Subject: Survey aircraft for field crews

We equip crews for aerial mapping and power-line inspection. We need an unmanned fixed-wing survey aircraft with a petrol engine, plus a ground stand to rig and fuel it on. We would take 40 a year. It should be a middle-priced product.

It must fly for 6 hours at about 100 km/h with 5 kg of payload. Up to 3 kg of that looks straight down. Our usual camera weighs 0.8 kg, with a body of 68 × 120 × 45 mm, a lens 62 mm across and 50 mm long, a 63° view and a 1/4-inch tripod socket. The other 2 kg needs no view. Our permit ends at 25 kg take-off mass, and our launch sites allow 3.5 m of span. Fully loaded, it must stand 4 g in gusts, with a factor of 1.5 on top.

The crews work from forest clearings about 60 m across, ringed by 15 m trees. There is no strip. Our launch rail accelerates the aircraft at up to 6 g. Its fork pushes on two headed studs under the belly, about 100 mm apart, with 9 mm necks and 14 mm heads. On the way down it must meet the ground at less than 8 m/s, and the camera must survive. If the autopilot dies, the engine must stop by itself.

Everything travels in a van: no piece longer than 1.5 m, and the stand packed flat. Two people with hand tools should rig it in 20 minutes. It will stand in full sun at 40 °C.

We do our own repairs with a saw, a pillar drill and glue. We have no laminating room. We must be able to change the tank, battery and electronics without cutting a bonded joint.

The designer's answer:

**What the clearing and the van decide**

I size for 22 kg, or 216 N. The wing has 0.85 m². At a lift coefficient of 1.3 it stalls at √(2 × 216 / (1.225 × 0.85 × 1.3)) = 18 m/s. A glide of 1:10 over 15 m trees uses 150 m before the wheels touch, so a 60 m clearing rules out any landing run. The aircraft has to come down steeply, under a parachute.

The load cases are 6 g in flight (4 × 1.5), 6 g on the rail, and about 10 g at touchdown. The parachute's opening still has to be worked out for bridle and bolts: fully open at 100 km/h it pulls 0.61 × 27.8² × 0.8 × 9 = 3.4 kN, or 16 g.

| Choice | Taken | Alternative | Why it loses |
|---|---|---|---|
| Landing | parachute and air cushion | wheels or belly skid | 150 m of approach alone |
| Wing split | three panels | two halves | each half is 1,555 mm long, and the joint sits at the greatest moment |
| Layout | nose propeller, one boom | rear propeller, two booms | booms over 406 mm apart must hang on the wing, with two joints to rig |
| Shells | formed ASA sheet | glass laminate | stiffer and bears more heat, but 16 shells × 40 is 640 lay-ups a year, and the user cannot laminate |
| Fins | two fixed end plates | rudders | two more servos; ailerons turn the aircraft |

**Power and fuel for six hours**

With a lift-to-drag ratio of 10, cruise takes 216/10 × 27.8 = 600 W of thrust power, or 1.0 kW at the shaft with a 60% propeller. A bought 40 cm³ four-stroke gives 2.5 kW. The tank holds 4.5 l, or 3.3 kg. At 0.5 kg/kWh that lasts about 6.6 h. The 16 × 14 inch propeller advances 27.8 m/s at 4,700 rpm without slip, well below the engine's 8,000 rpm.

The engine stands on four 70 mm spacers, which leave room for carburettor and filter. Its 4 mm plate hangs on three rubber mounts. The tailpipe points 52° from plumb to the left, so the exhaust passes beside the camera window. A bent shield keeps the muffler's heat off the air filter and firewall.

**Two payload stations that balance**

The balance point lies about 105 mm behind the wing's leading edge. The camera tray is 241 mm behind it and the front shelf 315 mm ahead: 3 × 241 = 723 against 2 × 315 = 630 kg mm. I estimate 34% of the mean chord with the camera alone and 32% with both stations full. The tank lies under the wing, so burning fuel moves this by only about 2%.

The tail has 0.147 m² at 1.21 m, a volume of 0.147 × 1.21 / (0.85 × 0.283) = 0.74.

**The wing joint**

One outer panel carries 70 N per g, centred 487 mm from its root. At the lock screw's hole, 20 mm further in, 6 g gives 70 × 6 × 0.507 = 213 N m. The 24.9/21 joiner has about 600 mm³ left there, so it sees 355 MPa; 7075-T6 yields near 500. It is bonded 200 mm deep into the panel's socket and slides about 198 mm into the centre section's, with 0.1 mm of play. An 8 mm pin sets the incidence, and one M5 screw locks each panel.

At the bolt ribs the moment is 420 N m. Over 40 mm between the caps that is 10.5 kN, or 260 MPa in 20 × 2 mm of 7075.

Four M6 bolts hold the wing. The front pair screws into a 12 mm aluminium frame that passes round the tank and hooks under the longerons. These two are eye bolts, because the parachute bridle pulls on them too.

**Rail, parachute and cushion**

On the rail, each stud takes 22 × 6 × 9.81 / 2 = 650 N. Its block lies behind the firewall and is pressed against it. The push acts 4.6 mm outside the block and the M4 screw lies 22.5 mm in, so the screw holds only 650 × 4.6 / 22.5 = 133 N.

A 9 m² canopy with a drag coefficient of 0.8 sinks at √(2 × 216 / (1.225 × 0.8 × 9)) = 7.0 m/s. Stopping from that at 10 g takes 0.25 m, hence a 40-litre cushion under the belly. Its blower gives 10 l/s, so it fills in 4 s at best.

A servo draws a steel pin out of the belly hatch. At its 16 mm arm it gives 0.37 / 0.016 = 23 N. If the pack presses on the pin with 30 N, 6 mm beyond its 25 mm bush, the contact forces add up to 74 N; at a friction of 0.3 that takes 22 N. The margin is thin at the continuous rating, but the servo stalls only at 69 N. The hatch swings down, unhooks and pulls the bag off the parachute.

**Ailerons and elevators**

At 125 km/h and 20°, with a hinge coefficient of 0.2, an aileron needs 740 × 0.051 × 0.064 × 0.2 = 0.48 N m. Its servo gives 0.37 × 1.4 = 0.52 N m continuously and 1.5 at stall. An elevator needs 0.17 N m and has 0.37. Film hinges on the upper face leave no pins to wear. The linkage eyes are reamed to 2 mm and run on ground shoulder screws.

**The tank's way out**

The tank is wider than the wing saddle, so it leaves through the parachute bay. Its floor is a panel on two dry tongues and two M4 screws. Fuel, tank, floor and cushion weigh about 4.3 kg; at 10 g over 330 mm each bearer takes 8.7 N m. A 6 × 16 bearer alone has 256 mm³, so 34 MPa, before the glued floor helps. The hoses have loops, so they can be pulled off while the tank's nose hangs in the bay.

**Pieces and how they are made**

| Pieces | Material | Process and what it asks |
|---|---|---|
| Pod, cowl, boom, hatch, skins | ASA, 0.8 to 1.5 mm | formed in hollow tools, routed; halves open to one side, 2° draft on the pod |
| Webs, most ribs and frames | birch plywood | laser-cut; slots and tenons locate them |
| Most threaded frames, horns, equipment tray | phenolic laminate | cut, drilled, tapped where needed |
| Ailerons, elevators, fins | cedar | routed |
| Longerons | spruce | sawn |
| Spar caps, joiners | 7075-T6 | sawn bar and tube |
| Middle frame, rings, blocks | 6061-T6 | cut or turned |
| Tip caps, belly cover, collar | resin | printed; no tool for 40 to 80 a year |
| Tank | HDPE | rotomoulded |
| Stand | birch plywood, 12 mm | routed; hooks in slots |

Engine, generator, servos, autopilot, battery, parachute, boom clamp and fasteners are bought.

**Leads and supply**

A 100 W generator charges a 14.8 V, 10 Ah battery. Five fused converters keep servo peaks away from the autopilot: two ailerons at stall draw 4.8 A from a 5 A rail that they share only with the position lights. The ignition has power only while its rocker is on and a watchdog on the power board sees the autopilot's run signal change. The loom runs along the left wall. Fuel crosses the firewall on the right. No two power-board leads share a plug.

**Order of assembly and service**

The frames, shelves and longerons are bonded into the left pod shell. Tank, floor and hatch go in from below, and the right shell closes the pod. Engine and cowl follow. In the field the crew bolts on the centre section, slides on and locks the panels, and clamps the boom with one V-band.

With the front payload shelf off, the battery comes out through the hole under the antenna: its 74 × 40 end passes a 94 mm bore. The camera comes out through the belly opening. The autopilot is unscrewed from there and, with the wing off, lifted out through the saddle.

**Check against the brief**

- 6 h at 100 km/h: to be tested; 6.6 h estimated, but with the generator's full 100 W only 3.3 / (0.5 × 1.1) = 6.0 h, before the generator's own losses. Measured fuel use must settle the tank's size.
- 5 kg payload: 3 kg and 2 kg at two stations, but the rear one misses at touchdown. At 10 g, 3 kg bends the two 15 × 3 mm side strips of its plywood shelf with about 4.7 N m, or 105 MPa; birch plywood breaks near 50. The shelf must become 6 mm thick (26 MPa).
- Camera's 63° view: to be tested. The bezel leaves a beam of 35.1 − 26 × tan 31.5° = 19.2 mm radius at the lens face. Body and tripod socket fit; does the camera also have a hole for the bracket's locating pin, 14 mm beside the socket?
- 25 kg take-off mass: met by estimate, 13.1 + 5 + 3.3 = 21.4 kg. The parachute is rated for 22 kg, so the empty mass has only 0.6 kg to grow. To be weighed.
- 3.5 m span: met, 3.11 m.
- 4 g with factor 1.5: to be tested under static load.
- Rail studs: sizes met, 100 mm apart with 9 mm necks and 14 mm heads; 6 g to be tested.
- Climbing out over the trees: to be tested. 2.5 kW at 60% gives 75 N at 20 m/s, so 60 m of flight gains (75 − 22) / 216 × 60 = 15 m, just the trees' height. Extra speed from the rail must give the margin: released at 25 m/s, the aircraft gains (60 − 22) / 216 × 55 + (25² − 20²) / (2 × 9.81) = 21 m by the time it has slowed to 20 m/s. At a steady 6 g that takes 25² / (2 × 6 × 9.81) = 5.3 m of rail, and more if 6 g is only the peak; does the user's rail release 22 kg at 25 m/s? Until that is known, release for 60 m clearings waits.
- Landing in a 60 m clearing, below 8 m/s, camera intact: to be tested. Wind drift decides the release point. The cushion still needs vents, or it will bounce.
- Engine stops with a dead autopilot: planned, not yet shown. It falls to the watchdog on the power board, whose circuit has to be drawn and tested. A plain run output could hang high and keep the ignition powered, and no parachute would open. So the watchdog runs from the recovery converter and expects changes written by the autopilot's control loop, not a level: 50 a second on the ground, 100 in flight. An autopilot that is dead or hangs sends none of the 25 or 50 changes due in 0.5 s; the watchdog then cuts the ignition. Only if the last rate was that of flight does it also draw the latch and start the blower. False alarms have to be tested before any flight, since each one costs a flight.
- 1.5 m pieces: met, 1,285 mm for both panel and pod.
- Stand packs flat: met, four 12 mm panels.
- Rigging in 20 minutes: to be tested.
- Sun at 40 °C: to be tested. Thin ASA skins will ripple under load and in heat; how much stiffness in twist the wing then loses stays open. It has to be worked out for sun-hot skins, and may ask for thicker ones or more ribs. Petrol attacks ASA, so the paint round the filler must stay whole until a petrol-proof plate, not in the model yet, covers it.
- Repair with saw, drill and glue: met for wood and plate parts; a broken shell is replaced by a new one, but a way to part it from its bonded frames must be worked out.
- Tank, battery and electronics without cutting: met for the battery, the servos, the boxes and power board in the pod, the position lights and the master switch. A lamp behind a lens bonded to the wing could only be changed by cutting, so cap and lens form one tip, which two M3 screws hold on the tip rib over a 1 mm rubber seal. The lamp is pressed dry into that seal; its lead has some 30 mm of slack and unplugs from its legs. The master switch snaps into the pod's shell over a seal under its rim; with the camera out, its tongues can be pressed in through the belly opening. The seals have to be tested in rain. The tank's way out is in doubt: about 1 mm a side at the middle frame, while rotomoulding varies by some 1% (1.5 mm in width) and petrol swells HDPE. The frame's opening must grow or the tank shrink.
- Yearly 40: the processes suit it. Price: not costed; quotes for parts and tools must show whether it is middle-priced.

design.py (build123d, millimetres) builds the pieces and their assembly, and ends with product, the parts list, where each made piece names the folder of its shop programs. Its other words: bodies: what moves as one, the first standing still; joins: how the copies of a body hold; joints: a tree, each at 0 in the pose drawn; stops: copies that meet at the end of a range; loops: pins that close a linkage; cables: drawn only; order: each copy with the way it comes from, and how far; show: about six seconds of the product at work; yearly: how many are made in a year; spec: the ratings, loads, sizes and flows of such a product; drives: what moves each axis; tools: tool points with their payload; balances: it walks, flies, swims or balances. Part 1 of 5:

FILE: design.py
"""Fixed-wing survey aircraft with a petrol engine, on its ground stand.

x runs toward the nose from the wing's leading edge, y to the aircraft's left, z up from the floor.
"""

import math
from bisect import bisect
from functools import cache
from itertools import accumulate
from typing import NamedTuple

from build123d import *


# Bonded joints
SEAM = 0.09  # each half shell stops this short of its parting plane
BOND = 0.1  # glue line between a shell and what lies inside it
PLAY = 0.2  # of a tab in its slot
DRAFT = 2  # of the pod's crown and keel, toward the sides
PLY = 3  # ribs, webs and floors
WIDE_MORTISE = 4.5  # the narrowest that is cut in a sheet of 6
SEAM_TAPE = (15, 0.3)  # glass tape inside the seams of the shells

# Rows: x, half width, bottom, top, level of the widest line, fullness above and below it
POD_ROWS = [
    (-720, 59, 560, 678, 619, 2, 2),
    (-695, 59, 560, 678, 619, 2, 2),
    (-640, 64, 547, 680, 608, 2.1, 2.1),
    (-560, 75, 514, 685, 580, 2.4, 2.2),
    (-480, 85, 483, 690, 550, 2.8, 2.4),
    (-400, 90, 464, 694, 532, 3.2, 2.7),
    (-290, 92, 455, 698, 525, 3.6, 2.8),
    (-10, 92, 455, 703, 525, 3.6, 2.8),
    (70, 92, 455, 690, 525, 3.1, 2.8),
    (140, 92, 455, 687, 525, 3, 2.8),
    (275, 92, 455, 687, 525, 3, 2.8),
    (335, 89, 457, 687, 545, 2.8, 2.8),
    (390, 80, 463, 685, 575, 2.5, 2.8),
    (440, 67, 473, 678, 598, 2.3, 2.8),
    (480, 53, 490, 665, 609, 2.1, 2.8),
    (508, 39, 512, 651, 612, 2, 2.8),
]
BOOM_ROWS = [
    (-1430, 23, 626, 672, 649, 2, 2),
    (-1240, 34, 610, 678, 644, 2, 2),
    (-1000, 46, 586, 678, 632, 2, 2),
    (-790, 58, 562, 678, 620, 2, 2),
    (-755, 59, 560, 678, 619, 2, 2),
    (-730, 59, 560, 678, 619, 2, 2),
]
POD_WALL, COWL_WALL, HATCH_WALL, BOOM_WALL = 1.5, 1.35, 1.35, 1
POD_REAR, JOINT_R, JOINT_Z = POD_ROWS[0][0], POD_ROWS[0][1], POD_ROWS[0][4]
BOOM_FRONT, BOOM_REAR, TAIL_R, TAIL_Z = BOOM_ROWS[-1][0], BOOM_ROWS[0][0], BOOM_ROWS[0][1], BOOM_ROWS[0][4]
NOSE_X, NOSE_R, SHAFT_Z = POD_ROWS[-1][0], POD_ROWS[-1][1], POD_ROWS[-1][4]
KEEL_Z, POD_HALF = 455, 92
FIREWALL_X, FIREWALL_T = 261, 6  # its front face, where the pod ends
COWL_REAR = FIREWALL_X + 0.4
COWL_RING_T, COWL_RING_RIM = 12, 10
COWL_SCREW_LEVELS, COWL_SCREW_Y = (631, 503), 20
OVAL_AT, OVAL_SIZE, OVAL_TILT = (355, 555), (59, 37), -12
CATCH, CATCH_AT = (24, 7, 2), ((285, 567), (424, 545))
CHIN_TOP, CHIN_FOOT = (489, 574), (469, 470)  # edge of the cooling inlet
OUTLET_X, OUTLET_Z, TAILPIPE_OUTLET_Z = 360, 464, 490  # of the cooling outlet; on the left it clears the tailpipe
NOSE_RING_BORE, NOSE_RING_LENGTH, NOSE_RING_FLANGE = 68, 18, 3
TRIM_R = 8  # inside corners of routed openings
SADDLE_GAP = 0.9
TAIL_CAP_LENGTH = 32

# Boom joint
JOINT_X = (POD_REAR + BOOM_FRONT) / 2
FLANGE_R, FLANGE_T, FLANGE_TIP = 62, 4.8, 3.7
RING_BORE, RING_SPIGOT, PILOT_D, PILOT_H = 108, 18, 111, 2.5
RING_DOWEL_R, RING_DOWEL_D, RING_DOWEL_L = 58.5, 2, 5
BAND_T, BAND_GAP, BAND_LUG = 1.2, 2, (9, 5, 7)

# Frames: middle and thickness
BAY_FRONT_X, BAY_REAR_X, FRAME_T = 112, -242, 4
MID_FRAME_T, MID_FRAME_HOOK = 12, 8  # under the front wing bolts; depth of its hooks under the longerons
CAMERA_FRAME_X, CAMERA_FRAME_T, PLUG_FRAME_X = -436, 6, -650
POD_SCREW_LEVELS, TIE_SCREW_AT = (653, 582), (-365, -58)
FRAME_TOP = 684  # under the wing
LONGERON, LONGERON_Z, LONGERON_FLANGE_W = 8, 538, 12
FLOOR_Z = LONGERON_Z + LONGERON
FLOOR_TOP = FLOOR_Z + PLY
LATCH_SHELF_Z, REAR_SHELF_Z = 495, 566
TAB, TAB_Y = 24, 40  # tenons of floors and shelves
LOOM_Y, LOOM_Z, LOOM_SIZE = POD_HALF - POD_WALL - PLAY, 523.5, (24, 15)  # cable way on the left wall, under the longeron and clear of the tank's way out
LOOM_CLIP, LOOM_CLIP_WALL, LOOM_CLIPS_X = (11, 14, 12), 1, (-138, -10)
TAIL_FORMERS_X, TAIL_SEAT_T, BOOM_FORMER_X = (-1280, -1400), 6, -1000
TAIL_BEAM, TAIL_BEAM_TOP, STAB_PLUG_X = (12, 8), 660, -1346

# Wing
WING_Z, INCIDENCE, DIHEDRAL = 704, 1.5, 2
ROOT_CHORD, TIP_CHORD, SWEEP = 320, 195, 38
CENTRE_HALF, PANEL_Y, PANEL_LENGTH = 469, 470.4, 1060
SKIN = 0.8
COVER_INSET = SKIN + 0.13  # from the outside of the skin to the frame under a servo cover
SPAR_X, CAP_T, CENTRE_CAP_W, PANEL_CAP_W = -96, 2, 20, 15
END_RIB_T, BOLT_RIB_T, REAR_WEB_T, TENON = 6, 12, 4, 10
CENTRE_RIBS_Y, CENTRE_WEB_X = (170, 285), -256
PANEL_RIBS_Y = (185, 390, 600, 820)
WING_BOLTS_X, WING_BOLT_Y = (-115, -232), 55
WING_SLEEVE_D, WING_SLEEVE_L, WING_BOLT_L, SLEEVE_FLANGE = 9, (49, 42), (60, 55), (12, 2)
EYE_BORE, EYE_WIRE, EYE_SHOULDER = 10, 5, (12, 3)  # of the front wing bolts
M5_SLEEVE_BORE, M6_SLEEVE_BORE = 6, 7
BEAM, BEAM_TOP, BEAM_SCREW_Y = (16, 12, 128), 674, 38
JOINER_X, JOINER_Z, JOINER_D, JOINER_BORE, SOCKET_D, SOCKET_BORE, SOCKET_L = -119, 10, 24.9, 21, 28, 25, 200
JOINER_LEAD_IN, SOCKET_LEAD_IN, ROOT_PLUG_FLOAT = 1, 0.5, 0.5
DOUBLER_T = 4  # on the spar's web, along each socket
PACKER, PACKER_GAP = (7.3, 14, 170), 9  # between a socket and the spar, and from the root
LOCK_Y, LOCK_SLEEVE, LOCK_TAB, LOCK_NUT_L = -20, (12, 6), (40, 12, 0.8), 14
PIN_X, PIN_Z, PIN_D, PIN_L = -198, 5.5, 8, 30
ROOT_PLUG_X, ROOT_PLUG_Z, PLUG = -165, 7, (16, 8, 12)
HARD_POINT, HARD_POINT_X, HARD_POINT_PITCH = (30, 40, 4), -152, (16, 24)
HARD_POINT_SAG = 0.2  # of the skin over it
HARD_POINT_Y = (410, 36)  # on the centre section and on the panel
TAPE_DEPTH, TAPE_T = 8, 0.5  # over the seam of the leading edge
TIP_LENGTH, TIP_WALL, LENS_SHARE = 24, 1.2, 0.45
TIP_SEAL, TIP_SCREWS_X, TIP_SCREW_Z, TIP_SCREW_SEAT, TIP_BOSS = 1, (-45, -95), 3.2, 5, 10  # one screw in the lens and one in the cap, level with the tip's outer end
PITOT_Y, PITOT_D, PITOT_TIP, PITOT_HOLDER_X = -455, 8, 78, -48
PITOT_CAP_X, PITOT_CAP, PITOT_EYE_Z = 38, (14, 58), 49
PITOT_CAP_BORE_D, PITOT_CAP_DEPTH = 8.2, 44
PITOT_CAP_GROOVE, PITOT_CAP_GROOVE_Z = (10.4, 2), 5  # squeezes its O-ring by a fifth

# Tail
STAB_X, STAB_Z, STAB_CHORD, STAB_HALF = -1252, 676, 175, 420
STAB_BOLTS_X, STAB_SLEEVE_D, STAB_BOLT_L = (-36, -128), 8, (40, 30)
STAB_TUBE_X, STAB_TUBE_Z, STAB_TUBE = -24, 2.2, (10, 1)
STAB_RIB_Y, FIN_SCREWS_X, FIN_SCREW_Z = 230, (-35, -106), 1.5
STAB_NOSE_RIB_REAR, NOSE_TAPE_L, NOSE_TAPES_Y = -50, 178, (124, 323)
FIN_ROOT, FIN_TIP, FIN_SWEEP, FIN_HEIGHT, FIN_DROP, FIN_LAND = 180, 112, 55, 254, 28, 1.8
FIN_BUSH, FIN_BUSH_BORES, FIN_SEAT_Y = (12, 8), (3.4, 6.5), 6

# Control surfaces and their drives
AILERON_SPAN, AILERON_HINGE, AILERON_HORN_Y, AILERON_RANGE = (12, 805), 0.765, 300, [-15, 20]
ELEVATOR_SPAN, ELEVATOR_HINGE, ELEVATOR_HORN_Y, ELEVATOR_RANGE = (32, 412), 0.69, 110, [-20, 20]
HINGE_GAP, END_GAP, NOSE_LAND, NOSE_BEVEL = 2, 1, 3, 24
HINGE_W, HINGE_T = 16, 0.125
HORN_T, HORN_DROP, HORN_ROOT, HORN_DEPTH = 2, 8, (-32, -12), 3
SERVO, SERVO_NOSE, SERVO_FACE = (30, 35, 10), 7.5, 4.5  # thin wing servo: length, height, thickness
SERVO_LUGS, SERVO_LUG_T = ((11, 22), (-26, 22)), 10.4
ARM, LINK, ROD_L = 16, 56, 35
COVER, COVER_AT, COVER_PITCH, COVER_LIP, COVER_FRAME_T = (61, 64, 1), (-7.5, 18), (51, 54), 5, 4
CLEVIS_L, CLEVIS_HALF, CLEVIS_SLOT = 18, 2.85, 2.3
LINK_EYE, CLEVIS_PIN_D = 2, 1.97  # H7 eyes of horns and servo arms, and the ground shoulder that runs in them

# Engine and mount
BUFFER, BUFFER_STUD = (20, 15), 18
BUFFERS_AT = ((0, 660), (48, 516), (-48, 516))
PLATE_X, PLATE_T = FIREWALL_X + BUFFER[1], 4
SPACER, SPACER_BORE, SPACER_PITCH = (10, 70), 6, 48
ENGINE_X = PLATE_X + PLATE_T + SPACER[1]  # back of the engine's flange
ENGINE_FLANGE_T, CYLINDER_X, CRANK_NOSE, CRANK_NOSE_D = 7, 55, 149, 30
THROTTLE_Y, THROTTLE_Z, THROTTLE_RANGE = -52, 560, 80
CARB_Y, EXHAUST_AT, PRIMER_AT = -20, (22, 18, -107), (14, -74, -62)
FUEL_NIPPLE_Y, FUEL_NIPPLE_TOP = -10, 21  # on the carburettor, between the spacers
EXHAUST_THREAD, HEADER_D, GLAND = (14, 11), 11, (17, 6)  # M14 x 1 and its depth; the gland nut's hexagon
TAILPIPE_X, TAILPIPE_L, TAILPIPE_ANGLE = -56, 82, 52  # from plumb toward the left, so that the exhaust passes beside the camera
SHIELD, SHIELD_T, SHIELD_TOP, SHIELD_EAR, SHIELD_HOLE = (60, 72, 54), 1.5, 528, 14, 6.6  # keeps the muffler's heat from air filter and firewall
PORT_D, PLUG_GROOVE, PLUG_GROOVE_Z = 9, (6.6, 2), -5  # bore of exhaust and priming port; a blanking plug's groove
DRUM_X, DRUM, DRUM_END = 484, (58, 28), 6
PROP_X, PROP_D, PROP_PITCH, PROP_HUB, PROP_ANGLE = DRUM_X + DRUM[1], 406, 356, (36, 17), -16
BLADE_ROWS = [(10, 20, 11), (34, 26, 8), (58, 32, 6), (82, 36, 5), (106, 36, 4), (130, 33, 3.5), (154, 29, 3), (178, 22, 2), (PROP_D / 2, 9, 1)]  # radius, chord, thickness
SPINNER, SPINNER_TIP, SHAFT_D = (34, 28), 22, 8
SPINNER_SOCKET, JAM_SCREW_L = (10, 7), 8  # hexagon across flats, and depth

# Fuel system
TANK, TANK_X, TANK_R, TANK_WALL = (306, 152, 113), -83, 24, 3
TANK_STOP, TANK_STOP_X = (8, 96, 24), TANK_X + TANK[0] / 2 + BOND
TANK_FLOOR_X, FLOOR_SCREW_X, FLOOR_SCREW_Y = (BAY_REAR_X + FRAME_T / 2 + PLAY, 95), 88, 59
BEARER_T, BEARER_H, BEARER_Y = 6, 16, 45  # under the tank floor
BEARER_TONGUE_H, BEARER_LEAD_IN, BEARER_POST_X = 10, (3, 1.5), TANK_STOP_X + TANK_STOP[0]
LEDGE_T, LEDGE_BAR, LEDGE_RIM = 8, 10, 9  # the floor's ledge: its width past the tank's neck, and round each screw
TANK_TILT = 20  # nose down, as tank and floor pass through the parachute bay
NECK_D, NECK_L, NECK_BORE, NECK_Z = 36, 12, 24, 60
TANK_STRAPS_X, STRAP_W, STRAP_T = (-160, 20), 20, 1
FIREWALL_WAYS, GROMMET = ((62, 600), (-62, 600)), (18, 14)  # for leads and for fuel
FILLER_X, FILLER_Y, VENT_Y, FITTING_D = 98, 14, -18, 10
FITTING_BORE, FITTING_RECESS, FITTING_THREAD, CAP_STEM = 2.5, (6.4, 2.5), 7, 7.5
SEAL_SEAT, O_RING_CORD = (9.8, 1.15), 1.5  # squeezes the O-ring under a cap by 23%
BREATHER_AT = (162, -40)  # where the crankcase breathes overboard
FEED_WAY = (-73, 600)  # for the feed hose, past the edge of the power board

# Parachute bay
HATCH_X, HATCH_L, HATCH_SILL, HATCH_SLANT, HATCH_GAP, HATCH_R = -58, 316, 514, 10, 2, 9
HATCH_PIVOT, HATCH_RANGE = (-224, 463), 60
FORMER_T, FORMER_TOP, HATCH_FORMERS_X = 6, 505, (-137, 85)
STOP_POST_Y, STOP_POST_W = 30, 14  # on the front former
KEEL_T, KEEL_TOP, FORK, FORK_TILT = 5, 4, (5, 20, 20), 15  # the fork: reach past its pin, width and height
HOOK_SLOT, HOOK_JAW, HEEL, HEEL_R, HOOK_NOTCH = 4.4, (3, 6), 13.5, 1.5, 20  # at the hatch's hinge
RISER_AT, RISER_WAY = (-221.5, 24), (26, 466)  # notch in the edge of the bay, and hole in the rear former
LATCH_X, LATCH_RANGE, LATCH_PIN, LATCH_BUSH = 194, 60, (3.95, 55), (8, 25)
LATCH_POINT = (1, 4)  # diameter at the tip, and length
LATCH_BUSH_BORE = 4  # reamed
LATCH_STROKE = ARM  # of a crank that swings 60 degrees
PARACHUTE_X, CUSHION_X, CUSHION_FOOT = (-133, 77), (-237, -143), 470  # 2.7 and 1.1 litres: both pack by hand, at 0.4 kg a litre
PACK_W, PACK_TOP, PACK_CROWN_W = 176, 528, 150  # under the longerons, and the part that rises between them
BLOWER, BLOWER_Z, BLOWER_PITCH, BLOWER_NECK = (40, 28), 510, 32, 30  # fills the cushion
LAUNCH_LUG_Y, BRIDLE_LUG_Z, LUG_BLOCK, LUG_BUTTON, LUG_NECK_D, LUG_SCREW_IN = 50, 652, (12, 28), (14, 7), 9, 22.5
BRIDLE_BLOCK_L, BRIDLE_SCREWS_IN, LARGE_M4_WASHER = 50, (20, 43), (12, 4.3, 1)
RELEASE_AT, RELEASE_PLATE, RELEASE_HOOK = (-505, -22), (66, 34), (30, 9, 3)
BRIDLE_RING_X, BRIDLE_RING = -352, (44, 4)

# Equipment
ANTENNA_X, ANTENNA, GROUND_PLATE, ANTENNA_SCREWS, ANTENNA_LEAD_Y = 202, (66, 19), (110, 2), (44, 8), 24
HAND_HOLE, COLLAR, COLLAR_NUT_Z = 100, (3, 16), 3.5  # under the ground plate; wall and depth of its collar
SWITCH_X, SWITCH_Z, SWITCH_BODY, SWITCH_BEZEL = -379, 544, (34, 22, 18), (42, 28)
CAMERA_X, CAMERA, CAMERA_TOP, LENS = -346, (68, 120, 45), 575, (62, 50)
WINDOW_D, WINDOW_Z, GLASS, BEZEL_H = 76, 454, (70, 2), 14  # clears the 63 degrees that the lens sees
BELLY_X, BELLY_RISE, BELLY_GAP, BELLY_FRAME_X = (-447, -281), 13, 0.8, -292  # cover under the camera
BELLY_SCREW_Y, BELLY_BOSS = 30, (10, 8, 4.5)  # across, high, and under the screw's head
DAMPER, DAMPER_STUD, DAMPER_PITCH = (15, 15), 10, (132, 96)
TRAY, TRAY_Z = (156, 116, 4), REAR_SHELF_Z + PLY + DAMPER[1]
BRACKET, BRACKET_T, BRACKET_PITCH, BRACKET_HOLES = (34, 56, 42), 4, 40, (3.4, 6.6)
CAMERA_SOCKET, CAMERA_WASHER, CAMERA_PIN, CAMERA_PIN_Y = 6, (12.7, 6.6, 1), (5, 8), 14  # ISO 1222: the screw stands out 4.5, beside a locating pin
PAYLOAD_SHELF, PAYLOAD_Z, PAYLOAD_PITCH, PAYLOAD_SCREWS, PAYLOAD_HOLE = (90, 44, 50), 593, (54, 28), (12, 635), 4.5  # the forward station, over the battery
AUTOPILOT, AUTOPILOT_AT, MODEM, MODEM_AT = (76, 46, 22), (-330, 26), (60, 34, 14), (-330, -28)
BATTERY, BATTERY_X = (74, 130, 40), 190
IGNITION, IGNITION_AT, REGULATOR, REGULATOR_AT = (60, 40, 22), (152, -46), (60, 28, 20), (152, 60)
BOX_SCREW_IN = 8  # from each end of an equipment case
DRIVER_HOLE = 8  # under each screw of the latch shelf; they air the bay too
BOARD, BOARD_CORNER, BOARD_Z, BOARD_PITCH, STANDOFF = (132, 88, 1.6), 3, 612, (124, 80), (5.5, 10)
BOARD_PLUGS = {"battery": (-58, -13), "charge": (-58, -30), "switch": (-58, 20), "autopilot": (55, 24), "wing": (40, 16), "tail": (40, 0),
               "throttle": (36, -11), "arming": (34, -19.5), "ignition": (50, -21), "blower": (35.5, -29.5), "latch": (48, -37)}
UNION_AT, UNION, UNION_NIPPLE = (-15, 673), (6, 14), (3, 8)  # where the pitot hose parts, in the middle frame
STREAMER, SHORT_STREAMER, STREAMER_EYE, EYELET_BORE, EYELET_RIM = (22, 112, 1), 66, 5.4, 5, 9.5
KEY_RING, KEY_RING_HOLE = (24, 1.4), 4

# Stand
STAND_T, STAND_X, STAND_HALF, STAND_H = 12, (125, -270), 232, 667
SIDE_Y, SIDE_Z = 200, (25, 400)
HOOK_TOPS, HOOK_H, HOOK_DROP, HOOK_OUT = (347, 129), 72, 30, 32
THROAT, PAD_T, KEEL_NOTCH = 88, 8, (40, 24)
GRIP_SLOT, GRIP_AT = (40, 168), (152, 533)
END_WINDOW, END_WINDOW_Z, SIDE_WINDOW, SIDE_WINDOW_Z, STRUT, WINDOW_R = (330, 246), 268, (262, 258), 214, 24, 14
FOOT_W, LEG_W, LEG_H = 26, 58, 98
RELIEF_R = 3.2  # in the corners of routed slots
BUTTON, SIDE_HOLE, SIDE_HOLE_IN = (55, 12, 3), 5, 20
BUTTON_AT = (SIDE_Y, HOOK_TOPS[0] + BUTTON[0] - BUTTON[1] / 2 + PLAY)


# ---------------------------------------------------------------- placing

X, Y, Z = Vector(1, 0, 0), Vector(0, 1, 0), Vector(0, 0, 1)
LOW, HIGH = (Align.CENTER, Align.CENTER, Align.MIN), (Align.CENTER, Align.CENTER, Align.MAX)


def sin(angle):
    return math.sin(math.radians(angle))


def cos(angle):
    return math.cos(math.radians(angle))


def frame(origin, z=Z, x=X):
    """A place whose z points along z, and whose x lies as near to x as it can."""
    z, x = Vector(z).normalized(), Vector(x)
    x = Y if abs(x.normalized().dot(z)) > 0.999 else x
    return Location(Plane(Vector(origin), x_dir=x - z * x.dot(z), z_dir=z))


def point(place, x=0, y=0, z=0):
    return (place * Pos(x, y, z)).position


def way(place, x=0, y=0, z=0):
    return point(place, x, y, z) - place.position


def flip(v):
    return Vector(v.X, -v.Y, v.Z)


def opposite(place, even="y"):
    """The same place on the aircraft's other side, for a piece that is symmetric in its own x, y or z."""
    return frame(flip(place.position), flip(way(place, z=-1 if even == "z" else 1)), flip(way(place, x=-1 if even == "x" else 1)))


def pair(*places, even="y"):
    return [*places, *(opposite(place, even) for place in places)]


def across(x, y=0, z=0):
    """The place of a frame: its own x is the aircraft's y, its own y is up."""
    return frame((x, y, z), X, Y)


def upright(y, x=0, z=0):
    """The place of a rib: its own y is up."""
    return frame((x, y, z), -Y, X)


def corners(pitch, centre=(0, 0)):
    return [(centre[0] + a * pitch[0] / 2, centre[1] + b * pitch[1] / 2) for a in (1, -1) for b in (1, -1)]


def spline(points):
    return Edge.make_spline(list(points), parameters=list(range(len(points))))


def lines(*points):
    return [Edge.make_line(a, b) for a, b in zip(points, points[1:])]


class Bore(NamedTuple):
    """A drilled hole; the place's z points out of the piece."""

    place: Location
    d: float
    depth: float = 4
    tapped: bool = False

    @property
    def room(self):
        return Solid.make_cylinder(self.d / 2, self.depth + 3, Plane(self.place * Pos(0, 0, -self.depth)))


def drill(bores):
    for bore in bores:
        add(bore.room, mode=Mode.SUBTRACT)


# ---------------------------------------------------------------- pod and boom lines


class Hull:
    """A smooth body through rows of sections. The angle runs from the crown (0) round the left side to the keel (180)."""

    def __init__(self, rows):
        self.rows = rows
        rates = [[(v - u) / (b[0] - a[0]) for u, v in zip(a, b)] for a, b in zip(rows, rows[1:])]
        self.slopes = [rates[0], *([2 * p * q / (p + q) if p * q > 0 else 0 for p, q in zip(a, b)] for a, b in zip(rates, rates[1:])), rates[-1]]

    @cache
    def row(self, x):
        k = min(max(bisect([r[0] for r in self.rows], x) - 1, 0), len(self.rows) - 2)
        h = self.rows[k + 1][0] - self.rows[k][0]
        t = (x - self.rows[k][0]) / h
        return [(1 + 2 * t) * (1 - t) ** 2 * a + t * (1 - t) ** 2 * h * p + t * t * (3 - 2 * t) * b + t * t * (t - 1) * h * q
                for a, b, p, q in zip(self.rows[k], self.rows[k + 1], self.slopes[k], self.slopes[k + 1])][1:]

    def skin(self, x, angle):
        half, bottom, top, mid, above, below = self.row(x)
        high, n = (top - mid, above) if angle < 90 else (mid - bottom, below)
        r = (abs(sin(angle)) ** n + abs(cos(angle)) ** n) ** (-1 / n)
        y = (half - SEAM) * r * sin(angle)
        return x, SEAM + y, mid + (high - y * sin(DRAFT) * min(max(n - 2, 0) * 1.5, 1)) * r * cos(angle)

    def normal(self, x, angle):
        round_it = Vector(self.skin(x, min(angle + 0.01, 180))) - Vector(self.skin(x, max(angle - 0.01, 0)))
        return (Vector(self.skin(x + 0.5, angle)) - Vector(self.skin(x - 0.5, angle))).cross(round_it).normalized()

    def points(self, x, inset=0, count=28):
        fine = [self.skin(x, k / 2) for k in range(361)]
        run = [0, *accumulate(math.dist(a, b) for a, b in zip(fine, fine[1:]))]
        marks = [(bisect(run, s := run[-1] * k / count) - 1, s) for k in range(1, count)]
        out = []
        for angle in (0, *((i + (s - run[i]) / (run[i + 1] - run[i])) / 2 for i, s in marks), 180):
            n = self.normal(x, angle)
            n = Vector(0, n.Y if 0 < angle < 180 else 0, n.Z)
            out.append(Vector(self.skin(x, angle)) - n * (inset / n.dot(n)))
        return out

    def stations(self, rear, front, step):
        """Closer together toward the ends."""
        count = max(math.ceil((front - rear) / step), 6)
        return [rear + (front - rear) * (k / count - sin(360 * k / count) / 12) for k in range(count + 1)]

    def shell(self, rear, front, wall, inset=0, step=20):
        """The left half shell: an outer and an inner surface through the sections, and four flat rims."""
        faces = [Face.make_surface_from_array_of_points([self.points(x, depth) for x in self.stations(rear, front, step)], tol=0.02, min_deg=3, max_deg=3)
                 for depth in (inset, inset + wall)]
        rims = [Face(Wire([a, *lines(a @ 1, b @ 1), b, *lines(b @ 0, a @ 0)])) for a, b in zip(*(face.edges() for face in faces))]
        return Solid(Shell(faces + rims)).fix()

    def outline(self, x, inset):
        """The whole section, in a frame's own coordinates."""
        left = [Vector(p.Y, p.Z) for p in self.points(x, inset)]
        right = [Vector(-p.X, p.Y) for p in left[::-1]]
        return Face(Wire([spline(left), *lines(left[-1], right[0]), spline(right), *lines(right[-1], left[0])]))

    def belly(self, rear, front, inset):
        """The lowest part of the body, as one solid."""
        wires = []
        for k in range(7):
            left = self.points(rear + (front - rear) * k / 6, inset)[-10:]
            row = [*left[:-1], Vector(left[-1].X, 0, left[-1].Z), *map(flip, left[-2::-1])]
            wires.append(Wire([spline(row), *lines(row[-1], row[0])]))
        return Solid.make_loft(wires)

    def spot(self, x, z=None, y=None, below=False):
        """A place on the skin, with z pointing outward: at a level on the left side, or at a y on the crown or keel."""
        low, high = (0, 180) if y is None else (180, 90) if below else (0, 90)
        for _ in range(30):
            angle = (low + high) / 2
            beyond = self.skin(x, angle)[2] < z if y is None else self.skin(x, angle)[1] > abs(y)
            low, high = (low, angle) if beyond else (angle, high)
        place = frame(self.skin(x, angle), self.normal(x, angle))
        return opposite(place) if y and y < 0 else place


POD, BOOM = Hull(POD_ROWS), Hull(BOOM_ROWS)

# ---------------------------------------------------------------- wing and tail lines


class Side(NamedTuple):
    """One side of an airfoil, in shares of the chord: a round nose that runs out into a straight line at flat."""

    sign: int
    nose: float
    slope: float
    flat: float
    tail: float

    def height(self, u):
        return self.tail + self.slope * (1 - u) + max(1 - u / self.flat, 0) ** 2 * (self.nose * math.sqrt(u) - self.tail - self.slope)

    def rise(self, u):
        return (self.height(u + 1e-9) - self.height(u)) / 1e-9


class Panel(NamedTuple):
    """A lifting surface: x forward from the root's leading edge, y along the span, z up from the chord plane."""

    root: float
    tip: float
    sweep: float
    start: float
    end: float
    upper: Side
    lower: Side

    def chord(self, y):
        return self.root + (self.tip - self.root) * y / self.end

    def x(self, u, y):
        return -self.sweep * y / self.end - u * self.chord(y)

    def share(self, x, y):
        return (self.x(0, y) - x) / self.chord(y)

    def z(self, side, x, y, inset=0):
        u = self.share(x, y)
        return side.sign * (SEAM + self.chord(y) * side.height(u) - inset * math.hypot(1, side.rise(u)))

    def middle(self, x, y):
        return (self.z(self.upper, x, y) + self.z(self.lower, x, y)) / 2

    def depth(self, x, y):
        return self.z(self.upper, x, y) - self.z(self.lower, x, y)

    def on(self, side, x, y, inset=0):
        return Vector(x, y, self.z(side, x, y, inset))

    def curve(self, side, y, inset=0, last=None, first=0, count=16):
        """Points of the curved part of one side, from the nose back."""
        out = []
        for k in range(count + 1):
            u = (math.sqrt(first) + (math.sqrt(last or side.flat) - math.sqrt(first)) * k / count) ** 2
            n = Vector(side.rise(u), 0, side.sign).normalized() if u else X
            out.append(self.on(side, self.x(u, y) - 1e-12, y) - n * inset)
        return out

    def spot(self, side, x, y):
        """A place on the skin, with z pointing outward."""
        here = self.on(side, x, y)
        return frame(here, (self.on(side, x + 0.1, y) - here).cross(self.on(side, x, y + 0.1) - here) * side.sign)

    def skin(self, side):
        wires = []
        for y in [self.end * k / 4 for k in range(5)] if self.sweep else [self.start]:
            outer, inner, tail, seam = self.curve(side, y), self.curve(side, y, SKIN)[::-1], self.x(1, y), side.sign * SEAM
            edge = lines(outer[-1], self.on(side, tail, y), (tail, y, seam), (tail + SKIN, y, seam), self.on(side, tail + SKIN, y, SKIN), inner[0])
            wires.append(Wire([spline(outer), *edge, spline(inner), *lines(inner[-1], outer[0])]))
        return Solid.make_loft(wires) if self.sweep else Solid.extrude(Face(wires[0]), Y * (self.end - self.start))

    def outline(self, y, rear, inset=SKIN + BOND):
        """The section from the nose back to x = rear, in a rib's own coordinates."""
        upper, lower = ([Vector(p.X, p.Z) for p in self.curve(side, y, inset)] for side in (self.upper, self.lower))
        back = [Vector(rear, self.z(side, rear, y, inset)) for side in (self.upper, self.lower)]
        return Face(Wire([spline(upper), *lines(upper[-1], *back, lower[-1]), spline(lower[::-1]), *lines(lower[0], upper[0])]))

    def cap_level(self, side, y, width):
        """The outer face of a spar cap."""
        return side.sign * min(abs(self.z(side, SPAR_X + k * width / 2, y, SKIN + BOND / 2)) for k in (-1, 0, 1))


WING_UPPER, WING_LOWER = Side(1, 0.19, 0.15, 0.72, 0.0045), Side(-1, 0.135, 0.058, 0.42, 0.0045)
CENTRE = Panel(ROOT_CHORD, ROOT_CHORD, 0, -CENTRE_HALF, CENTRE_HALF, WING_UPPER, WING_LOWER)
OUTER = Panel(ROOT_CHORD, TIP_CHORD, SWEEP, 0, PANEL_LENGTH, WING_UPPER, WING_LOWER)
STAB = Panel(STAB_CHORD, STAB_CHORD, 0, -STAB_HALF, STAB_HALF, Side(1, 0.15, 0.105, 0.62, 0.0055), Side(-1, 0.13, 0.035, 0.18, 0.0055))
FIN_SIDE = Side(1, 0.09, 0.065, 0.7, 0)
FIN = Panel(FIN_ROOT, FIN_TIP, FIN_SWEEP, -FIN_DROP, FIN_HEIGHT, FIN_SIDE, FIN_SIDE)

WING_AT = Pos(0, 0, WING_Z) * Rot(0, -INCIDENCE, 0)
PANEL_IN_WING = Pos(0, PANEL_Y, 0) * Rot(DIHEDRAL, 0, 0)
PANEL_AT = WING_AT * PANEL_IN_WING  # the left one
STAB_AT = Pos(STAB_X, 0, STAB_Z)
FIN_IN_STAB = frame((2, STAB_HALF + 0.1, 0), Y, X)  # the right fin's frame is this one's opposite


class Control(NamedTuple):
    """An aileron or elevator on the left side, hinged at its upper face, with its servo in the panel ahead of it."""

    panel: Panel
    span: tuple
    share: float
    horn_y: float

    def hinge_x(self, y):
        return self.panel.x(self.share, y)

    def hinge(self, y):
        return self.panel.on(self.panel.upper, self.hinge_x(y), y, -HINGE_T / 2)

    @property
    def axis(self):
        return (self.hinge(self.span[1]) - self.hinge(self.span[0])).normalized()

    @property
    def underside(self):
        """On the lower skin's plane under the hinge: z points into the panel."""
        below = self.panel.spot(self.panel.lower, self.hinge_x(self.horn_y), self.horn_y)
        up, top = way(below, z=-1), self.hinge(self.horn_y)
        ahead = self.axis.cross(up).normalized()
        square = ahead.cross(self.axis)
        return frame(top - square * ((top - below.position).dot(up) / square.dot(up)), up, ahead)

    @property
    def horn(self):
        """The plane in which the linkage works, square to the hinge."""
        ahead = way(self.underside, x=1)
        return frame(self.underside.position, ahead.cross(self.axis), ahead)

    @property
    def servo(self):
        lift = COVER_INSET + SERVO_LUG_T / 2 - SERVO_LUGS[0][1] * self.axis.dot(way(self.underside, z=1))
        return self.horn * Pos(math.sqrt(LINK**2 - (ARM - lift - HORN_DROP) ** 2), 0, lift)

    @property
    def hatch(self):
        """On the inner face of the servo's cover, under the servo's axis."""
        return self.underside * Pos((self.servo.position - self.horn.position).dot(way(self.horn, x=1)), 0, COVER_INSET)

    def section(self, y):
        """Corners of the control surface: the top from nose to tail, then the underside and the bevel."""
        p, nose, tail = self.panel, self.hinge_x(y) - HINGE_GAP / 2, self.panel.x(1, y)
        land = p.on(p.upper, nose, y) - Z * NOSE_LAND
        heel = nose - (land.Z - p.z(p.lower, nose, y)) * sin(NOSE_BEVEL) / cos(NOSE_BEVEL)
        return [p.on(p.upper, nose, y), p.on(p.upper, tail, y), p.on(p.lower, tail, y), p.on(p.lower, heel, y), land]

    @property
    def top(self):
        """On the upper face at the inner end of the hinge: y runs along the hinge, z points down into the surface."""
        p, y = self.panel, self.span[0]
        down = way(p.spot(p.upper, self.hinge_x(y), y), z=-1)
        return frame(p.on(p.upper, self.hinge_x(y), y), down, self.axis.cross(down))

    @property
    def length(self):
        return (self.hinge(self.span[1]) - self.hinge(self.span[0])).length

    @property
    def cut_out(self):
        """In the skins, seen from above."""
        inner, outer = self.span[0] - END_GAP, self.span[1] + END_GAP
        return Face(Wire.make_polygon([(self.hinge_x(inner) + HINGE_GAP / 2, inner), (self.hinge_x(outer) + HINGE_GAP / 2, outer),
                                       (self.panel.x(1, outer) - 12, outer), (self.panel.x(1, inner) - 12, inner)]))

    @property
    def window(self):
        """For the servo's cover, seen from above."""
        return Face(Wire.make_polygon([(p.X, p.Y) for p in (point(self.hatch, COVER_AT[0] + a * (COVER[0] / 2 + 0.4), COVER_AT[1] + b * (COVER[1] / 2 + 0.4))
                                                           for a, b in ((1, 1), (-1, 1), (-1, -1), (1, -1)))]))


AILERON = Control(OUTER, AILERON_SPAN, AILERON_HINGE, AILERON_HORN_Y)
ELEVATOR = Control(STAB, ELEVATOR_SPAN, ELEVATOR_HINGE, ELEVATOR_HORN_Y)


# ---------------------------------------------------------------- places that several pieces share

LUG_X = FIREWALL_X - FIREWALL_T - LUG_BLOCK[0] / 2
BRIDLE_SPOTS, LAUNCH_SPOTS = pair(POD.spot(LUG_X, z=BRIDLE_LUG_Z)), pair(POD.spot(LUG_X, y=LAUNCH_LUG_Y, below=True))
LUG_SPOTS = BRIDLE_SPOTS + LAUNCH_SPOTS
LUG_SUNK = POD_WALL + 0.6  # a button passes the skin and seats on its block
COWL_SCREW_X = FIREWALL_X + COWL_RING_T / 2
COWL_SCREW_SPOTS = pair(*(POD.spot(COWL_SCREW_X, z=z) for z in COWL_SCREW_LEVELS), POD.spot(COWL_SCREW_X, y=COWL_SCREW_Y))
CATCH_SPOTS = [opposite(POD.spot(x, z=z)) for x, z in CATCH_AT]
POD_SCREW_SPOTS = pair(*(POD.spot(CAMERA_FRAME_X - 0.6, z=z) for z in POD_SCREW_LEVELS))
FITTING_SPOTS = [POD.spot(FILLER_X, y=FILLER_Y), POD.spot(FILLER_X, y=VENT_Y), POD.spot(BREATHER_AT[0], y=BREATHER_AT[1], below=True)]
CROWN_Z = POD.row(ANTENNA_X)[2]
ANTENNA_SCREWS_AT = [(ANTENNA_X + k * ANTENNA_SCREWS[0], k * ANTENNA_SCREWS[1]) for k in (1, -1)]
LATCH_SERVO_SCREWS_AT = [(LATCH_X + x, y) for x, y in SERVO_LUGS]
SWITCH_AT = opposite(POD.spot(SWITCH_X, z=SWITCH_Z))
RELEASE_SPOT, TIE_SCREW_SPOT = (POD.spot(x, y=y) for x, y in (RELEASE_AT, TIE_SCREW_AT))
STAB_SLEEVE_L = [length - TAIL_BEAM[1] - extra for length, extra in zip(STAB_BOLT_L, (2, -1))]
MID_FRAME_X = WING_BOLTS_X[0]
WING_BOLT_FEET = [(x, k * WING_BOLT_Y, z) for x, z in zip(WING_BOLTS_X, (FRAME_TOP, BEAM_TOP)) for k in (1, -1)]
CENTRE_HARD_POINTS = pair(CENTRE.spot(WING_UPPER, HARD_POINT_X, HARD_POINT_Y[0]))
PANEL_HARD_POINT = OUTER.spot(WING_UPPER, HARD_POINT_X, HARD_POINT_Y[1])
TIP_AT = Pos(-SWEEP, PANEL_LENGTH + TIP_SEAL, 0)
TIP_SCREWS_AT = [(x - SWEEP, TIP_SCREW_Z) for x in TIP_SCREWS_X]
TIP_SEATS = [frame((x + SWEEP, TIP_SCREW_SEAT, z), Y) for x, z in TIP_SCREWS_AT]  # under the screws' heads, in the tip's own place
LOCK_IN_WING = PANEL_IN_WING * Pos(JOINER_X, LOCK_Y, JOINER_Z + SOCKET_D / 2)
WING_LEAD_AT, PITOT_HOSE_AT, STAB_LEAD_AT = (-176, 0), (-64, -15), (-66, 12)  # holes in the lower skins


def case_screws(size, at):
    return [(at[0] + k * (size[0] / 2 - BOX_SCREW_IN), at[1]) for k in (1, -1)]


SHELF_CASE_SCREWS_AT = case_screws(IGNITION, IGNITION_AT) + case_screws(REGULATOR, REGULATOR_AT)


def belly_foot(x):
    """The level at which the belly cover's bosses meet the frame at x."""
    return round(POD.spot(x, y=BELLY_SCREW_Y, below=True).position.Z + BELLY_BOSS[1])


BELLY_SEATS = [frame((x, k * BELLY_SCREW_Y, belly_foot(x) - BELLY_BOSS[2]), -Z) for x in (CAMERA_FRAME_X, BELLY_FRAME_X) for k in (1, -1)]


def wing_bolt_in_wing(foot, z):
    """The place where a wing bolt passes the level z of the wing."""
    place = WING_AT.inverse() * Pos(foot)
    return place * Pos(0, 0, z - place.position.Z)


# ---------------------------------------------------------------- pod, cowl, hatch and boom shells


def saddle(panel, place):
    """The opening on which a lifting surface lies, seen from the side."""
    side = panel.lower
    nose = [point(place, p.X, 0, p.Z) for p in panel.curve(side, 0, -SADDLE_GAP, first=0.005)]
    tail = point(place, -panel.root - SADDLE_GAP, 0, panel.z(side, -panel.root, 0, -SADDLE_GAP))
    nose, tail = [Vector(p.X, p.Z) for p in nose], Vector(tail.X, tail.Z)
    curve = spline(nose)
    ahead, behind = nose[0] - curve.tangent_at(0) * 20, tail + Vector(-14, 7)
    face = Face(Wire([curve, *lines(nose[-1], tail, behind, (behind.X, tail.Y + 45), (ahead.X, tail.Y + 45), ahead, nose[0])]))
    return face.fillet_2d(TRIM_R, [v for v in face.vertices() if v.Y > tail.Y + 40 or min((Vector(v) - p).length for p in (tail, behind, ahead)) < 0.01])


def rounded(points, radius):
    face = Face(Wire.make_polygon(points))
    return face.fillet_2d(radius, face.vertices())


def hatch_outline(gap=0):
    half, rise = HATCH_L / 2 + gap, HATCH_SILL - KEEL_Z
    top, foot = half - HATCH_SLANT, half + HATCH_SLANT * 25 / rise
    return rounded([(HATCH_X - foot, KEEL_Z - 25), (HATCH_X + foot, KEEL_Z - 25), (HATCH_X + top, HATCH_SILL + gap), (HATCH_X - top, HATCH_SILL + gap)], HATCH_R + gap)


def belly_outline(gap=0):
    rear, front = BELLY_X[0] - gap, BELLY_X[1] + gap
    sill = lambda x, end: (x, POD.row(end)[1] + BELLY_RISE + gap)
    return rounded([(rear, KEEL_Z - 25), (front, KEEL_Z - 25), sill(front, BELLY_X[1]), sill(rear, BELLY_X[0])], TRIM_R + gap)


def cut_from_side(outlines):
    for outline in outlines:
        extrude(Plane.XZ * outline, amount=POD_HALF + 10, both=True, mode=Mode.SUBTRACT)


def cut_from_above(outlines):
    for outline in outlines:
        extrude(outline, amount=60, both=True, mode=Mode.SUBTRACT)


def on_side(bores, side):
    return [bore for bore in bores if side * bore.place.position.Y > -0.01]


@cache
def half_shell(hull, rear, front, wall, side, step=20):
    shell = hull.shell(rear, front, wall, step=step)
    return shell if side > 0 else shell.mirror(Plane.XZ)


def pod_openings(side):
    switch = rounded([(SWITCH_X + a * (SWITCH_BODY[0] / 2 + 0.5), SWITCH_Z + b * (SWITCH_BODY[1] / 2 + 0.5)) for a, b in ((1, 1), (-1, 1), (-1, -1), (1, -1))], 3.5)
    return [saddle(CENTRE, WING_AT), hatch_outline(HATCH_GAP), belly_outline(BELLY_GAP)] + [switch] * (side < 0)


def pod_bores(side):
    return on_side([
        *(Bore(spot, LUG_NECK_D + 0.3) for spot in LUG_SPOTS),
        *(Bore(spot, 3.2) for spot in [*POD_SCREW_SPOTS, TIE_SCREW_SPOT]),
        *(Bore(spot, FITTING_D + 0.1) for spot in FITTING_SPOTS),
        *(Bore(frame((x, y, KEEL_Z), -Z), DRIVER_HOLE, 16) for x, y in SHELF_CASE_SCREWS_AT + LATCH_SERVO_SCREWS_AT),
        *(Bore(Pos(x, y, FRAME_TOP + 9), WING_SLEEVE_D + 2, 14) for x, y, _ in WING_BOLT_FEET[2:]),
        Bore(RELEASE_SPOT, 8),
        Bore(frame((*RISER_AT, KEEL_Z), -Z), 10, 5),
        Bore(frame((HATCH_PIVOT[0] + 2, 0, KEEL_Z), -Z), HOOK_NOTCH),  # the hatch's hook swings through it
    ], side)


def pod_half(side):
    with BuildPart() as half:
        add(half_shell(POD, POD_REAR, FIREWALL_X, POD_WALL, side))
        cut_from_side(pod_openings(side))
        drill(pod_bores(side))
        with Locations((ANTENNA_X, 0, CROWN_Z)):
            Cylinder(HAND_HOLE / 2, 2 * COLLAR[1], mode=Mode.SUBTRACT)
    return half.part


def make_left_pod_shell():
    return pod_half(1)


def make_right_pod_shell():
    return pod_half(-1)


def cowl_openings(side):
    inlet = rounded([CHIN_TOP, CHIN_FOOT, (NOSE_X + 25, CHIN_FOOT[1]), (NOSE_X + 25, CHIN_TOP[1])], TRIM_R)
    sill = TAILPIPE_OUTLET_Z if side > 0 else OUTLET_Z
    outlet = rounded([(COWL_REAR - 20, sill), (COWL_REAR - 20, KEEL_Z - 25), (OUTLET_X, KEEL_Z - 25), (OUTLET_X, sill)], TRIM_R)
    oval = Pos(OVAL_AT) * Rot(0, 0, OVAL_TILT) * Face(Wire.make_ellipse(*OVAL_SIZE))
    return [inlet, outlet] + [oval] * (side < 0)


def cowl_bores(side):
    return on_side([Bore(spot, 3.2) for spot in COWL_SCREW_SPOTS + CATCH_SPOTS], side)


def cowl_half(side):
    with BuildPart() as half:
        add(half_shell(POD, COWL_REAR, NOSE_X, COWL_WALL, side, 12))
        cut_from_side(cowl_openings(side))
        drill(cowl_bores(side))
    return half.part


def make_left_cowl_shell():
    return cowl_half(1)


def make_right_cowl_shell():
    return cowl_half(-1)


def make_hatch_shell():
    """One half of the parachute hatch; the other is the same, turned end for end."""
    with BuildPart() as half:
        add(POD.shell(HATCH_X - HATCH_L / 2 - 5, HATCH_X + HATCH_L / 2 + 5, HATCH_WALL))
        extrude(Plane.XZ * hatch_outline(), amount=POD_HALF + 10, both=True, mode=Mode.INTERSECT)
    return half.part


def make_belly_cover():
    """Carries the camera's window."""
    outside = POD.belly(BELLY_X[0] - 4, BELLY_X[1] + 4, 0)
    with BuildPart() as cover:
        add(outside)
        add(POD.belly(BELLY_X[0] - 4, BELLY_X[1] + 4, POD_WALL), mode=Mode.SUBTRACT)
        extrude(Plane.XZ * belly_outline(), amount=POD_HALF + 10, both=True, mode=Mode.INTERSECT)
        for seat in BELLY_SEATS:
            add(Bore(seat * Pos(0, 0, BELLY_BOSS[1]), BELLY_BOSS[0], BELLY_BOSS[1] + BELLY_BOSS[2]).room & POD.belly(BELLY_X[0], BELLY_X[1], POD_WALL / 2))
        drill([*(Bore(seat, 3.4, 6) for seat in BELLY_SEATS), *(Bore(seat * Pos(0, 0, 4), 6.4) for seat in BELLY_SEATS), Bore(frame((CAMERA_X, 0, WINDOW_Z), -Z), WINDOW_D, BEZEL_H + 2)])
    return cover.part


def make_antenna_collar():
    """Lines the hand hole to battery and board; the ground plate is its lid."""
    wall, depth = COLLAR
    with BuildPart() as collar:
        with BuildSketch():
            Circle(HAND_HOLE / 2 - BOND)
            Circle(HAND_HOLE / 2 - wall, mode=Mode.SUBTRACT)
        extrude(amount=-depth)
        with Locations(*[(x - ANTENNA_X, y) for x, y in ANTENNA_SCREWS_AT]):
            Cylinder(4.8, COLLAR_NUT_Z + 4, align=HIGH)
            Hole(1.7)
        with BuildSketch(Plane.XY.offset(-COLLAR_NUT_Z)):
            with Locations(*[(x - ANTENNA_X, y) for x, y in ANTENNA_SCREWS_AT]):
                RegularPolygon(2.85, 6, major_radius=False)
        extrude(amount=-depth, mode=Mode.SUBTRACT)
    return collar.part


BOOM_BORE = Bore(Pos(STAB_X + STAB_BOLTS_X[1], 0, STAB_Z), STAB_SLEEVE_D + 2, 7)


def boom_half(side):
    with BuildPart() as half:
        add(half_shell(BOOM, BOOM_REAR, BOOM_FRONT, BOOM_WALL, side))
        cut_from_side([saddle(STAB, STAB_AT)])
        drill([BOOM_BORE])
    return half.part


def make_left_boom_shell():
    return boom_half(1)


def make_right_boom_shell():
    return boom_half(-1)


class Seam(NamedTuple):
    """A stretch of the crown or the keel where two half shells meet."""

    hull: Hull
    wall: float
    rear: float
    front: float
    keel: bool = False


SEAMS = {
    "Rear crown tape": Seam(POD, POD_WALL, -700, -345), "Rear keel tape": Seam(POD, POD_WALL, -700, -452, True),
    "Front crown tape": Seam(POD, POD_WALL, 20, 148), "Front keel tape": Seam(POD, POD_WALL, 105, 253, True),
    "Cowl crown tape": Seam(POD, COWL_WALL + BOND / 2, 276, 486), "Cowl keel tape": Seam(POD, COWL_WALL + BOND / 2, 366, 462, True),
    "Boom crown tape": Seam(BOOM, BOOM_WALL, -1240, -750), "Boom keel tape": Seam(BOOM, BOOM_WALL, -1422, -750, True),
}

def seam_tape(name):
    """Laid wet inside the seam, it laps both halves."""
    seam, (width, thick) = SEAMS[name], SEAM_TAPE
    wires = []
    for x in seam.hull.stations(seam.rear, seam.front, 12):
        spots = [seam.hull.spot(x, y=k * width / 6, below=seam.keel) for k in (3, 1, -1, -3)]
        outer, inner = ([spot.position - Z * (seam.wall + 1.5 * BOND + depth) / way(spot, z=1).Z for spot in spots] for depth in (0, thick))
        wires.append(Wire([spline(outer), *lines(outer[-1], inner[-1]), spline(inner[::-1]), *lines(inner[0], outer[0])]))
    with BuildPart() as tape:
        add(Solid.make_loft(wires))
    return tape.part


def turned(profile):
    """A section in r and z, for a piece that is round about z."""
    return Plane.XZ * Face(Wire.make_polygon(profile))


NOSE_RING_PROFILE = [(NOSE_RING_BORE / 2, NOSE_RING_FLANGE), (NOSE_R - 1.5, NOSE_RING_FLANGE), (NOSE_R, 0.5), (NOSE_R, 0), (NOSE_R - 2.5, 0),
                     (NOSE_R - 2.5, 0.5 - NOSE_RING_LENGTH), (NOSE_R - 3, -NOSE_RING_LENGTH), (NOSE_RING_BORE / 2, -NOSE_RING_LENGTH)]


def make_nose_ring():
    with BuildPart() as ring:
        revolve(turned(NOSE_RING_PROFILE), Axis.Z)
    return ring.part


def make_tail_cap():
    spigot, bore = TAIL_R - BOOM_WALL - 0.3, TAIL_R - 3
    with BuildPart() as cap:
        with BuildSketch(Plane.XZ):
            Ellipse(TAIL_R, TAIL_CAP_LENGTH)
            Rectangle(TAIL_R, TAIL_CAP_LENGTH, align=Align.MIN, mode=Mode.INTERSECT)
            Rectangle(spigot, 6, align=(Align.MIN, Align.MAX))
            Ellipse(bore, TAIL_CAP_LENGTH - 2, mode=Mode.SUBTRACT)
        revolve(axis=Axis.Z)
    return cap.part


def release_outline(size, radius):
    return Pos(RELEASE_AT[0], -RELEASE_AT[1]) * rounded([(a * size[0] / 2, b * size[1] / 2) for a, b in ((1, 1), (-1, 1), (-1, -1), (1, -1))], radius)


def make_release_plate():
    """Takes the break cord that holds the bridle ring down until the parachute pulls."""
    with BuildPart() as plate:
        add(POD.shell(RELEASE_AT[0] - 40, RELEASE_AT[0] + 40, 1.2, inset=-1.2 - BOND))
        extrude(Pos(0, 0, 630) * release_outline(RELEASE_PLATE, 4), amount=80, dir=Z, mode=Mode.INTERSECT)
        extrude(Pos(0, 0, 630) * release_outline((36, 11), 4), amount=80, dir=Z, mode=Mode.SUBTRACT)
        mirror(about=Plane.XZ, mode=Mode.REPLACE)
    return plate.part


def make_release_hook():
    """Stands in the plate's slot, on a tenon through the skin; the break cord is looped over its horn."""
    half, high, thick = RELEASE_HOOK[0] / 2, RELEASE_HOOK[1], RELEASE_HOOK[2]
    with BuildPart() as hook:
        with BuildSketch() as face:
            Polygon((half, 0), (half, 3), (3, high), (-half, high), (-half, high - 3), (0, high - 3), (0, 3), (-half, 3), (-half, 0), align=None)
            fillet(face.vertices().group_by(Axis.Y)[-1], 2)
            Rectangle(7, 4, align=(Align.CENTER, Align.MAX))
        extrude(amount=thick / 2, both=True)
    return hook.part


# ---------------------------------------------------------------- wing and stabilizer skins


def other_hand(shape, side):
    return shape if side > 0 else shape.mirror(Plane.XZ)


def hard_point_screws(spot):
    return [spot * Pos(x, y, -0.02) for x, y in corners(HARD_POINT_PITCH)]


PITOT_BORE = Bore(frame((0, PITOT_Y, 0), X), PITOT_D + 0.2, 7)


def centre_bores(side):
    bolts = [Bore(wing_bolt_in_wing(foot, CENTRE.z(side, foot[0], 0)) * Rot(90 - 90 * side.sign, 0, 0), WING_SLEEVE_D + 0.2) for foot in WING_BOLT_FEET]
    if side.sign < 0:
        return [*bolts, PITOT_BORE, Bore(CENTRE.spot(side, *WING_LEAD_AT), 20), Bore(CENTRE.spot(side, *PITOT_HOSE_AT), 8)]
    locks = [Bore(place, LOCK_SLEEVE[0] + 0.1) for place in pair(LOCK_IN_WING * Pos(0, 0, 5))]
    return [*bolts, PITOT_BORE, *locks, *(Bore(place, 2.4) for spot in CENTRE_HARD_POINTS for place in hard_point_screws(spot))]


def centre_skin(side):
    with BuildPart() as skin:
        add(CENTRE.skin(side))
        drill(centre_bores(side))
    return skin.part


def make_centre_upper_skin():
    return centre_skin(WING_UPPER)


def make_centre_lower_skin():
    return centre_skin(WING_LOWER)


SKIN_TRIM_R = 1.6


def skin_openings(control, side, hands):
    """The control surface's cut-out and the servo's window, for the left (1) and the right (-1) hand."""
    outlines = [control.cut_out] + [control.window] * (side.sign < 0)
    return [other_hand(outline.fillet_2d(SKIN_TRIM_R, outline.vertices()), hand) for outline in outlines for hand in hands]


def panel_bores(side, hand):
    return [Bore(place if hand > 0 else opposite(place), 2.4) for place in hard_point_screws(PANEL_HARD_POINT) if side.sign > 0]


def panel_skin(side, hand):
    with BuildPart() as skin:
        add(other_hand(OUTER.skin(side), hand))
        cut_from_above(skin_openings(AILERON, side, [hand]))
        drill(panel_bores(side, hand))
    return skin.part


def make_left_upper_skin():
    return panel_skin(WING_UPPER, 1)


def make_right_upper_skin():
    return panel_skin(WING_UPPER, -1)


def make_left_lower_skin():
    return panel_skin(WING_LOWER, 1)


def make_right_lower_skin():
    return panel_skin(WING_LOWER, -1)


def stab_bores(side):
    bolts = [Bore(frame(STAB.on(side, x, 0), Z * side.sign), STAB_SLEEVE_D + 0.2) for x in STAB_BOLTS_X]
    return bolts + [Bore(place, 6) for place in pair(STAB.spot(side, *STAB_LEAD_AT)) if side.sign < 0]


def stab_skin(side):
    with BuildPart() as skin:
        add(STAB.skin(side))
        cut_from_above(skin_openings(ELEVATOR, side, [1, -1]))
        drill(stab_bores(side))
    return skin.part


def make_stabilizer_upper_skin():
    return stab_skin(STAB.upper)


def make_stabilizer_lower_skin():
    return stab_skin(STAB.lower)


def nose_line(panel, y, inset, depth):
    """Round the leading edge from the upper skin to the lower, in a frame whose y runs along that edge."""
    upper, lower = (panel.curve(side, y, inset, last=depth / panel.tip, count=7) for side in (panel.upper, panel.lower))
    return [Vector(p.X - panel.x(0, y), y, p.Z) for p in (*upper[:0:-1], (upper[0] + lower[0]) / 2, *lower[1:])]


def edge_tape(panel, hand=1):
    wires = []
    for y in (panel.start + 1, panel.end - 1):
        inner, outer = nose_line(panel, y, -BOND, TAPE_DEPTH + 3), nose_line(panel, y, -BOND - TAPE_T, TAPE_DEPTH + 3)[::-1]
        wires.append(Wire([spline(inner), *lines(inner[-1], outer[0]), spline(outer), *lines(outer[-1], inner[0])]))
    with BuildPart() as tape:
        add(other_hand(Solid.make_loft(wires, ruled=True), hand))
        split(bisect_by=Plane.YZ.offset(-TAPE_DEPTH))
        drill([PITOT_BORE] * (panel is CENTRE))
    return tape.part


def make_nose_tape():
    """Laid wet inside the seam of the stabilizer's leading edge, between two ribs."""
    outer, inner = (nose_line(STAB, 0, SKIN + BOND + depth, SEAM_TAPE[0] / 2 - 1) for depth in (0, SEAM_TAPE[1]))
    with BuildPart() as tape:
        extrude(Face(Wire([spline(outer), *lines(outer[-1], inner[-1]), spline(inner[::-1]), *lines(inner[0], outer[0])])), amount=NOSE_TAPE_L / 2, dir=Y, both=True)
    return tape.part


def make_centre_edge_tape():
    return edge_tape(CENTRE)


def make_left_edge_tape():
    return edge_tape(OUTER)


def make_right_edge_tape():
    return edge_tape(OUTER, -1)
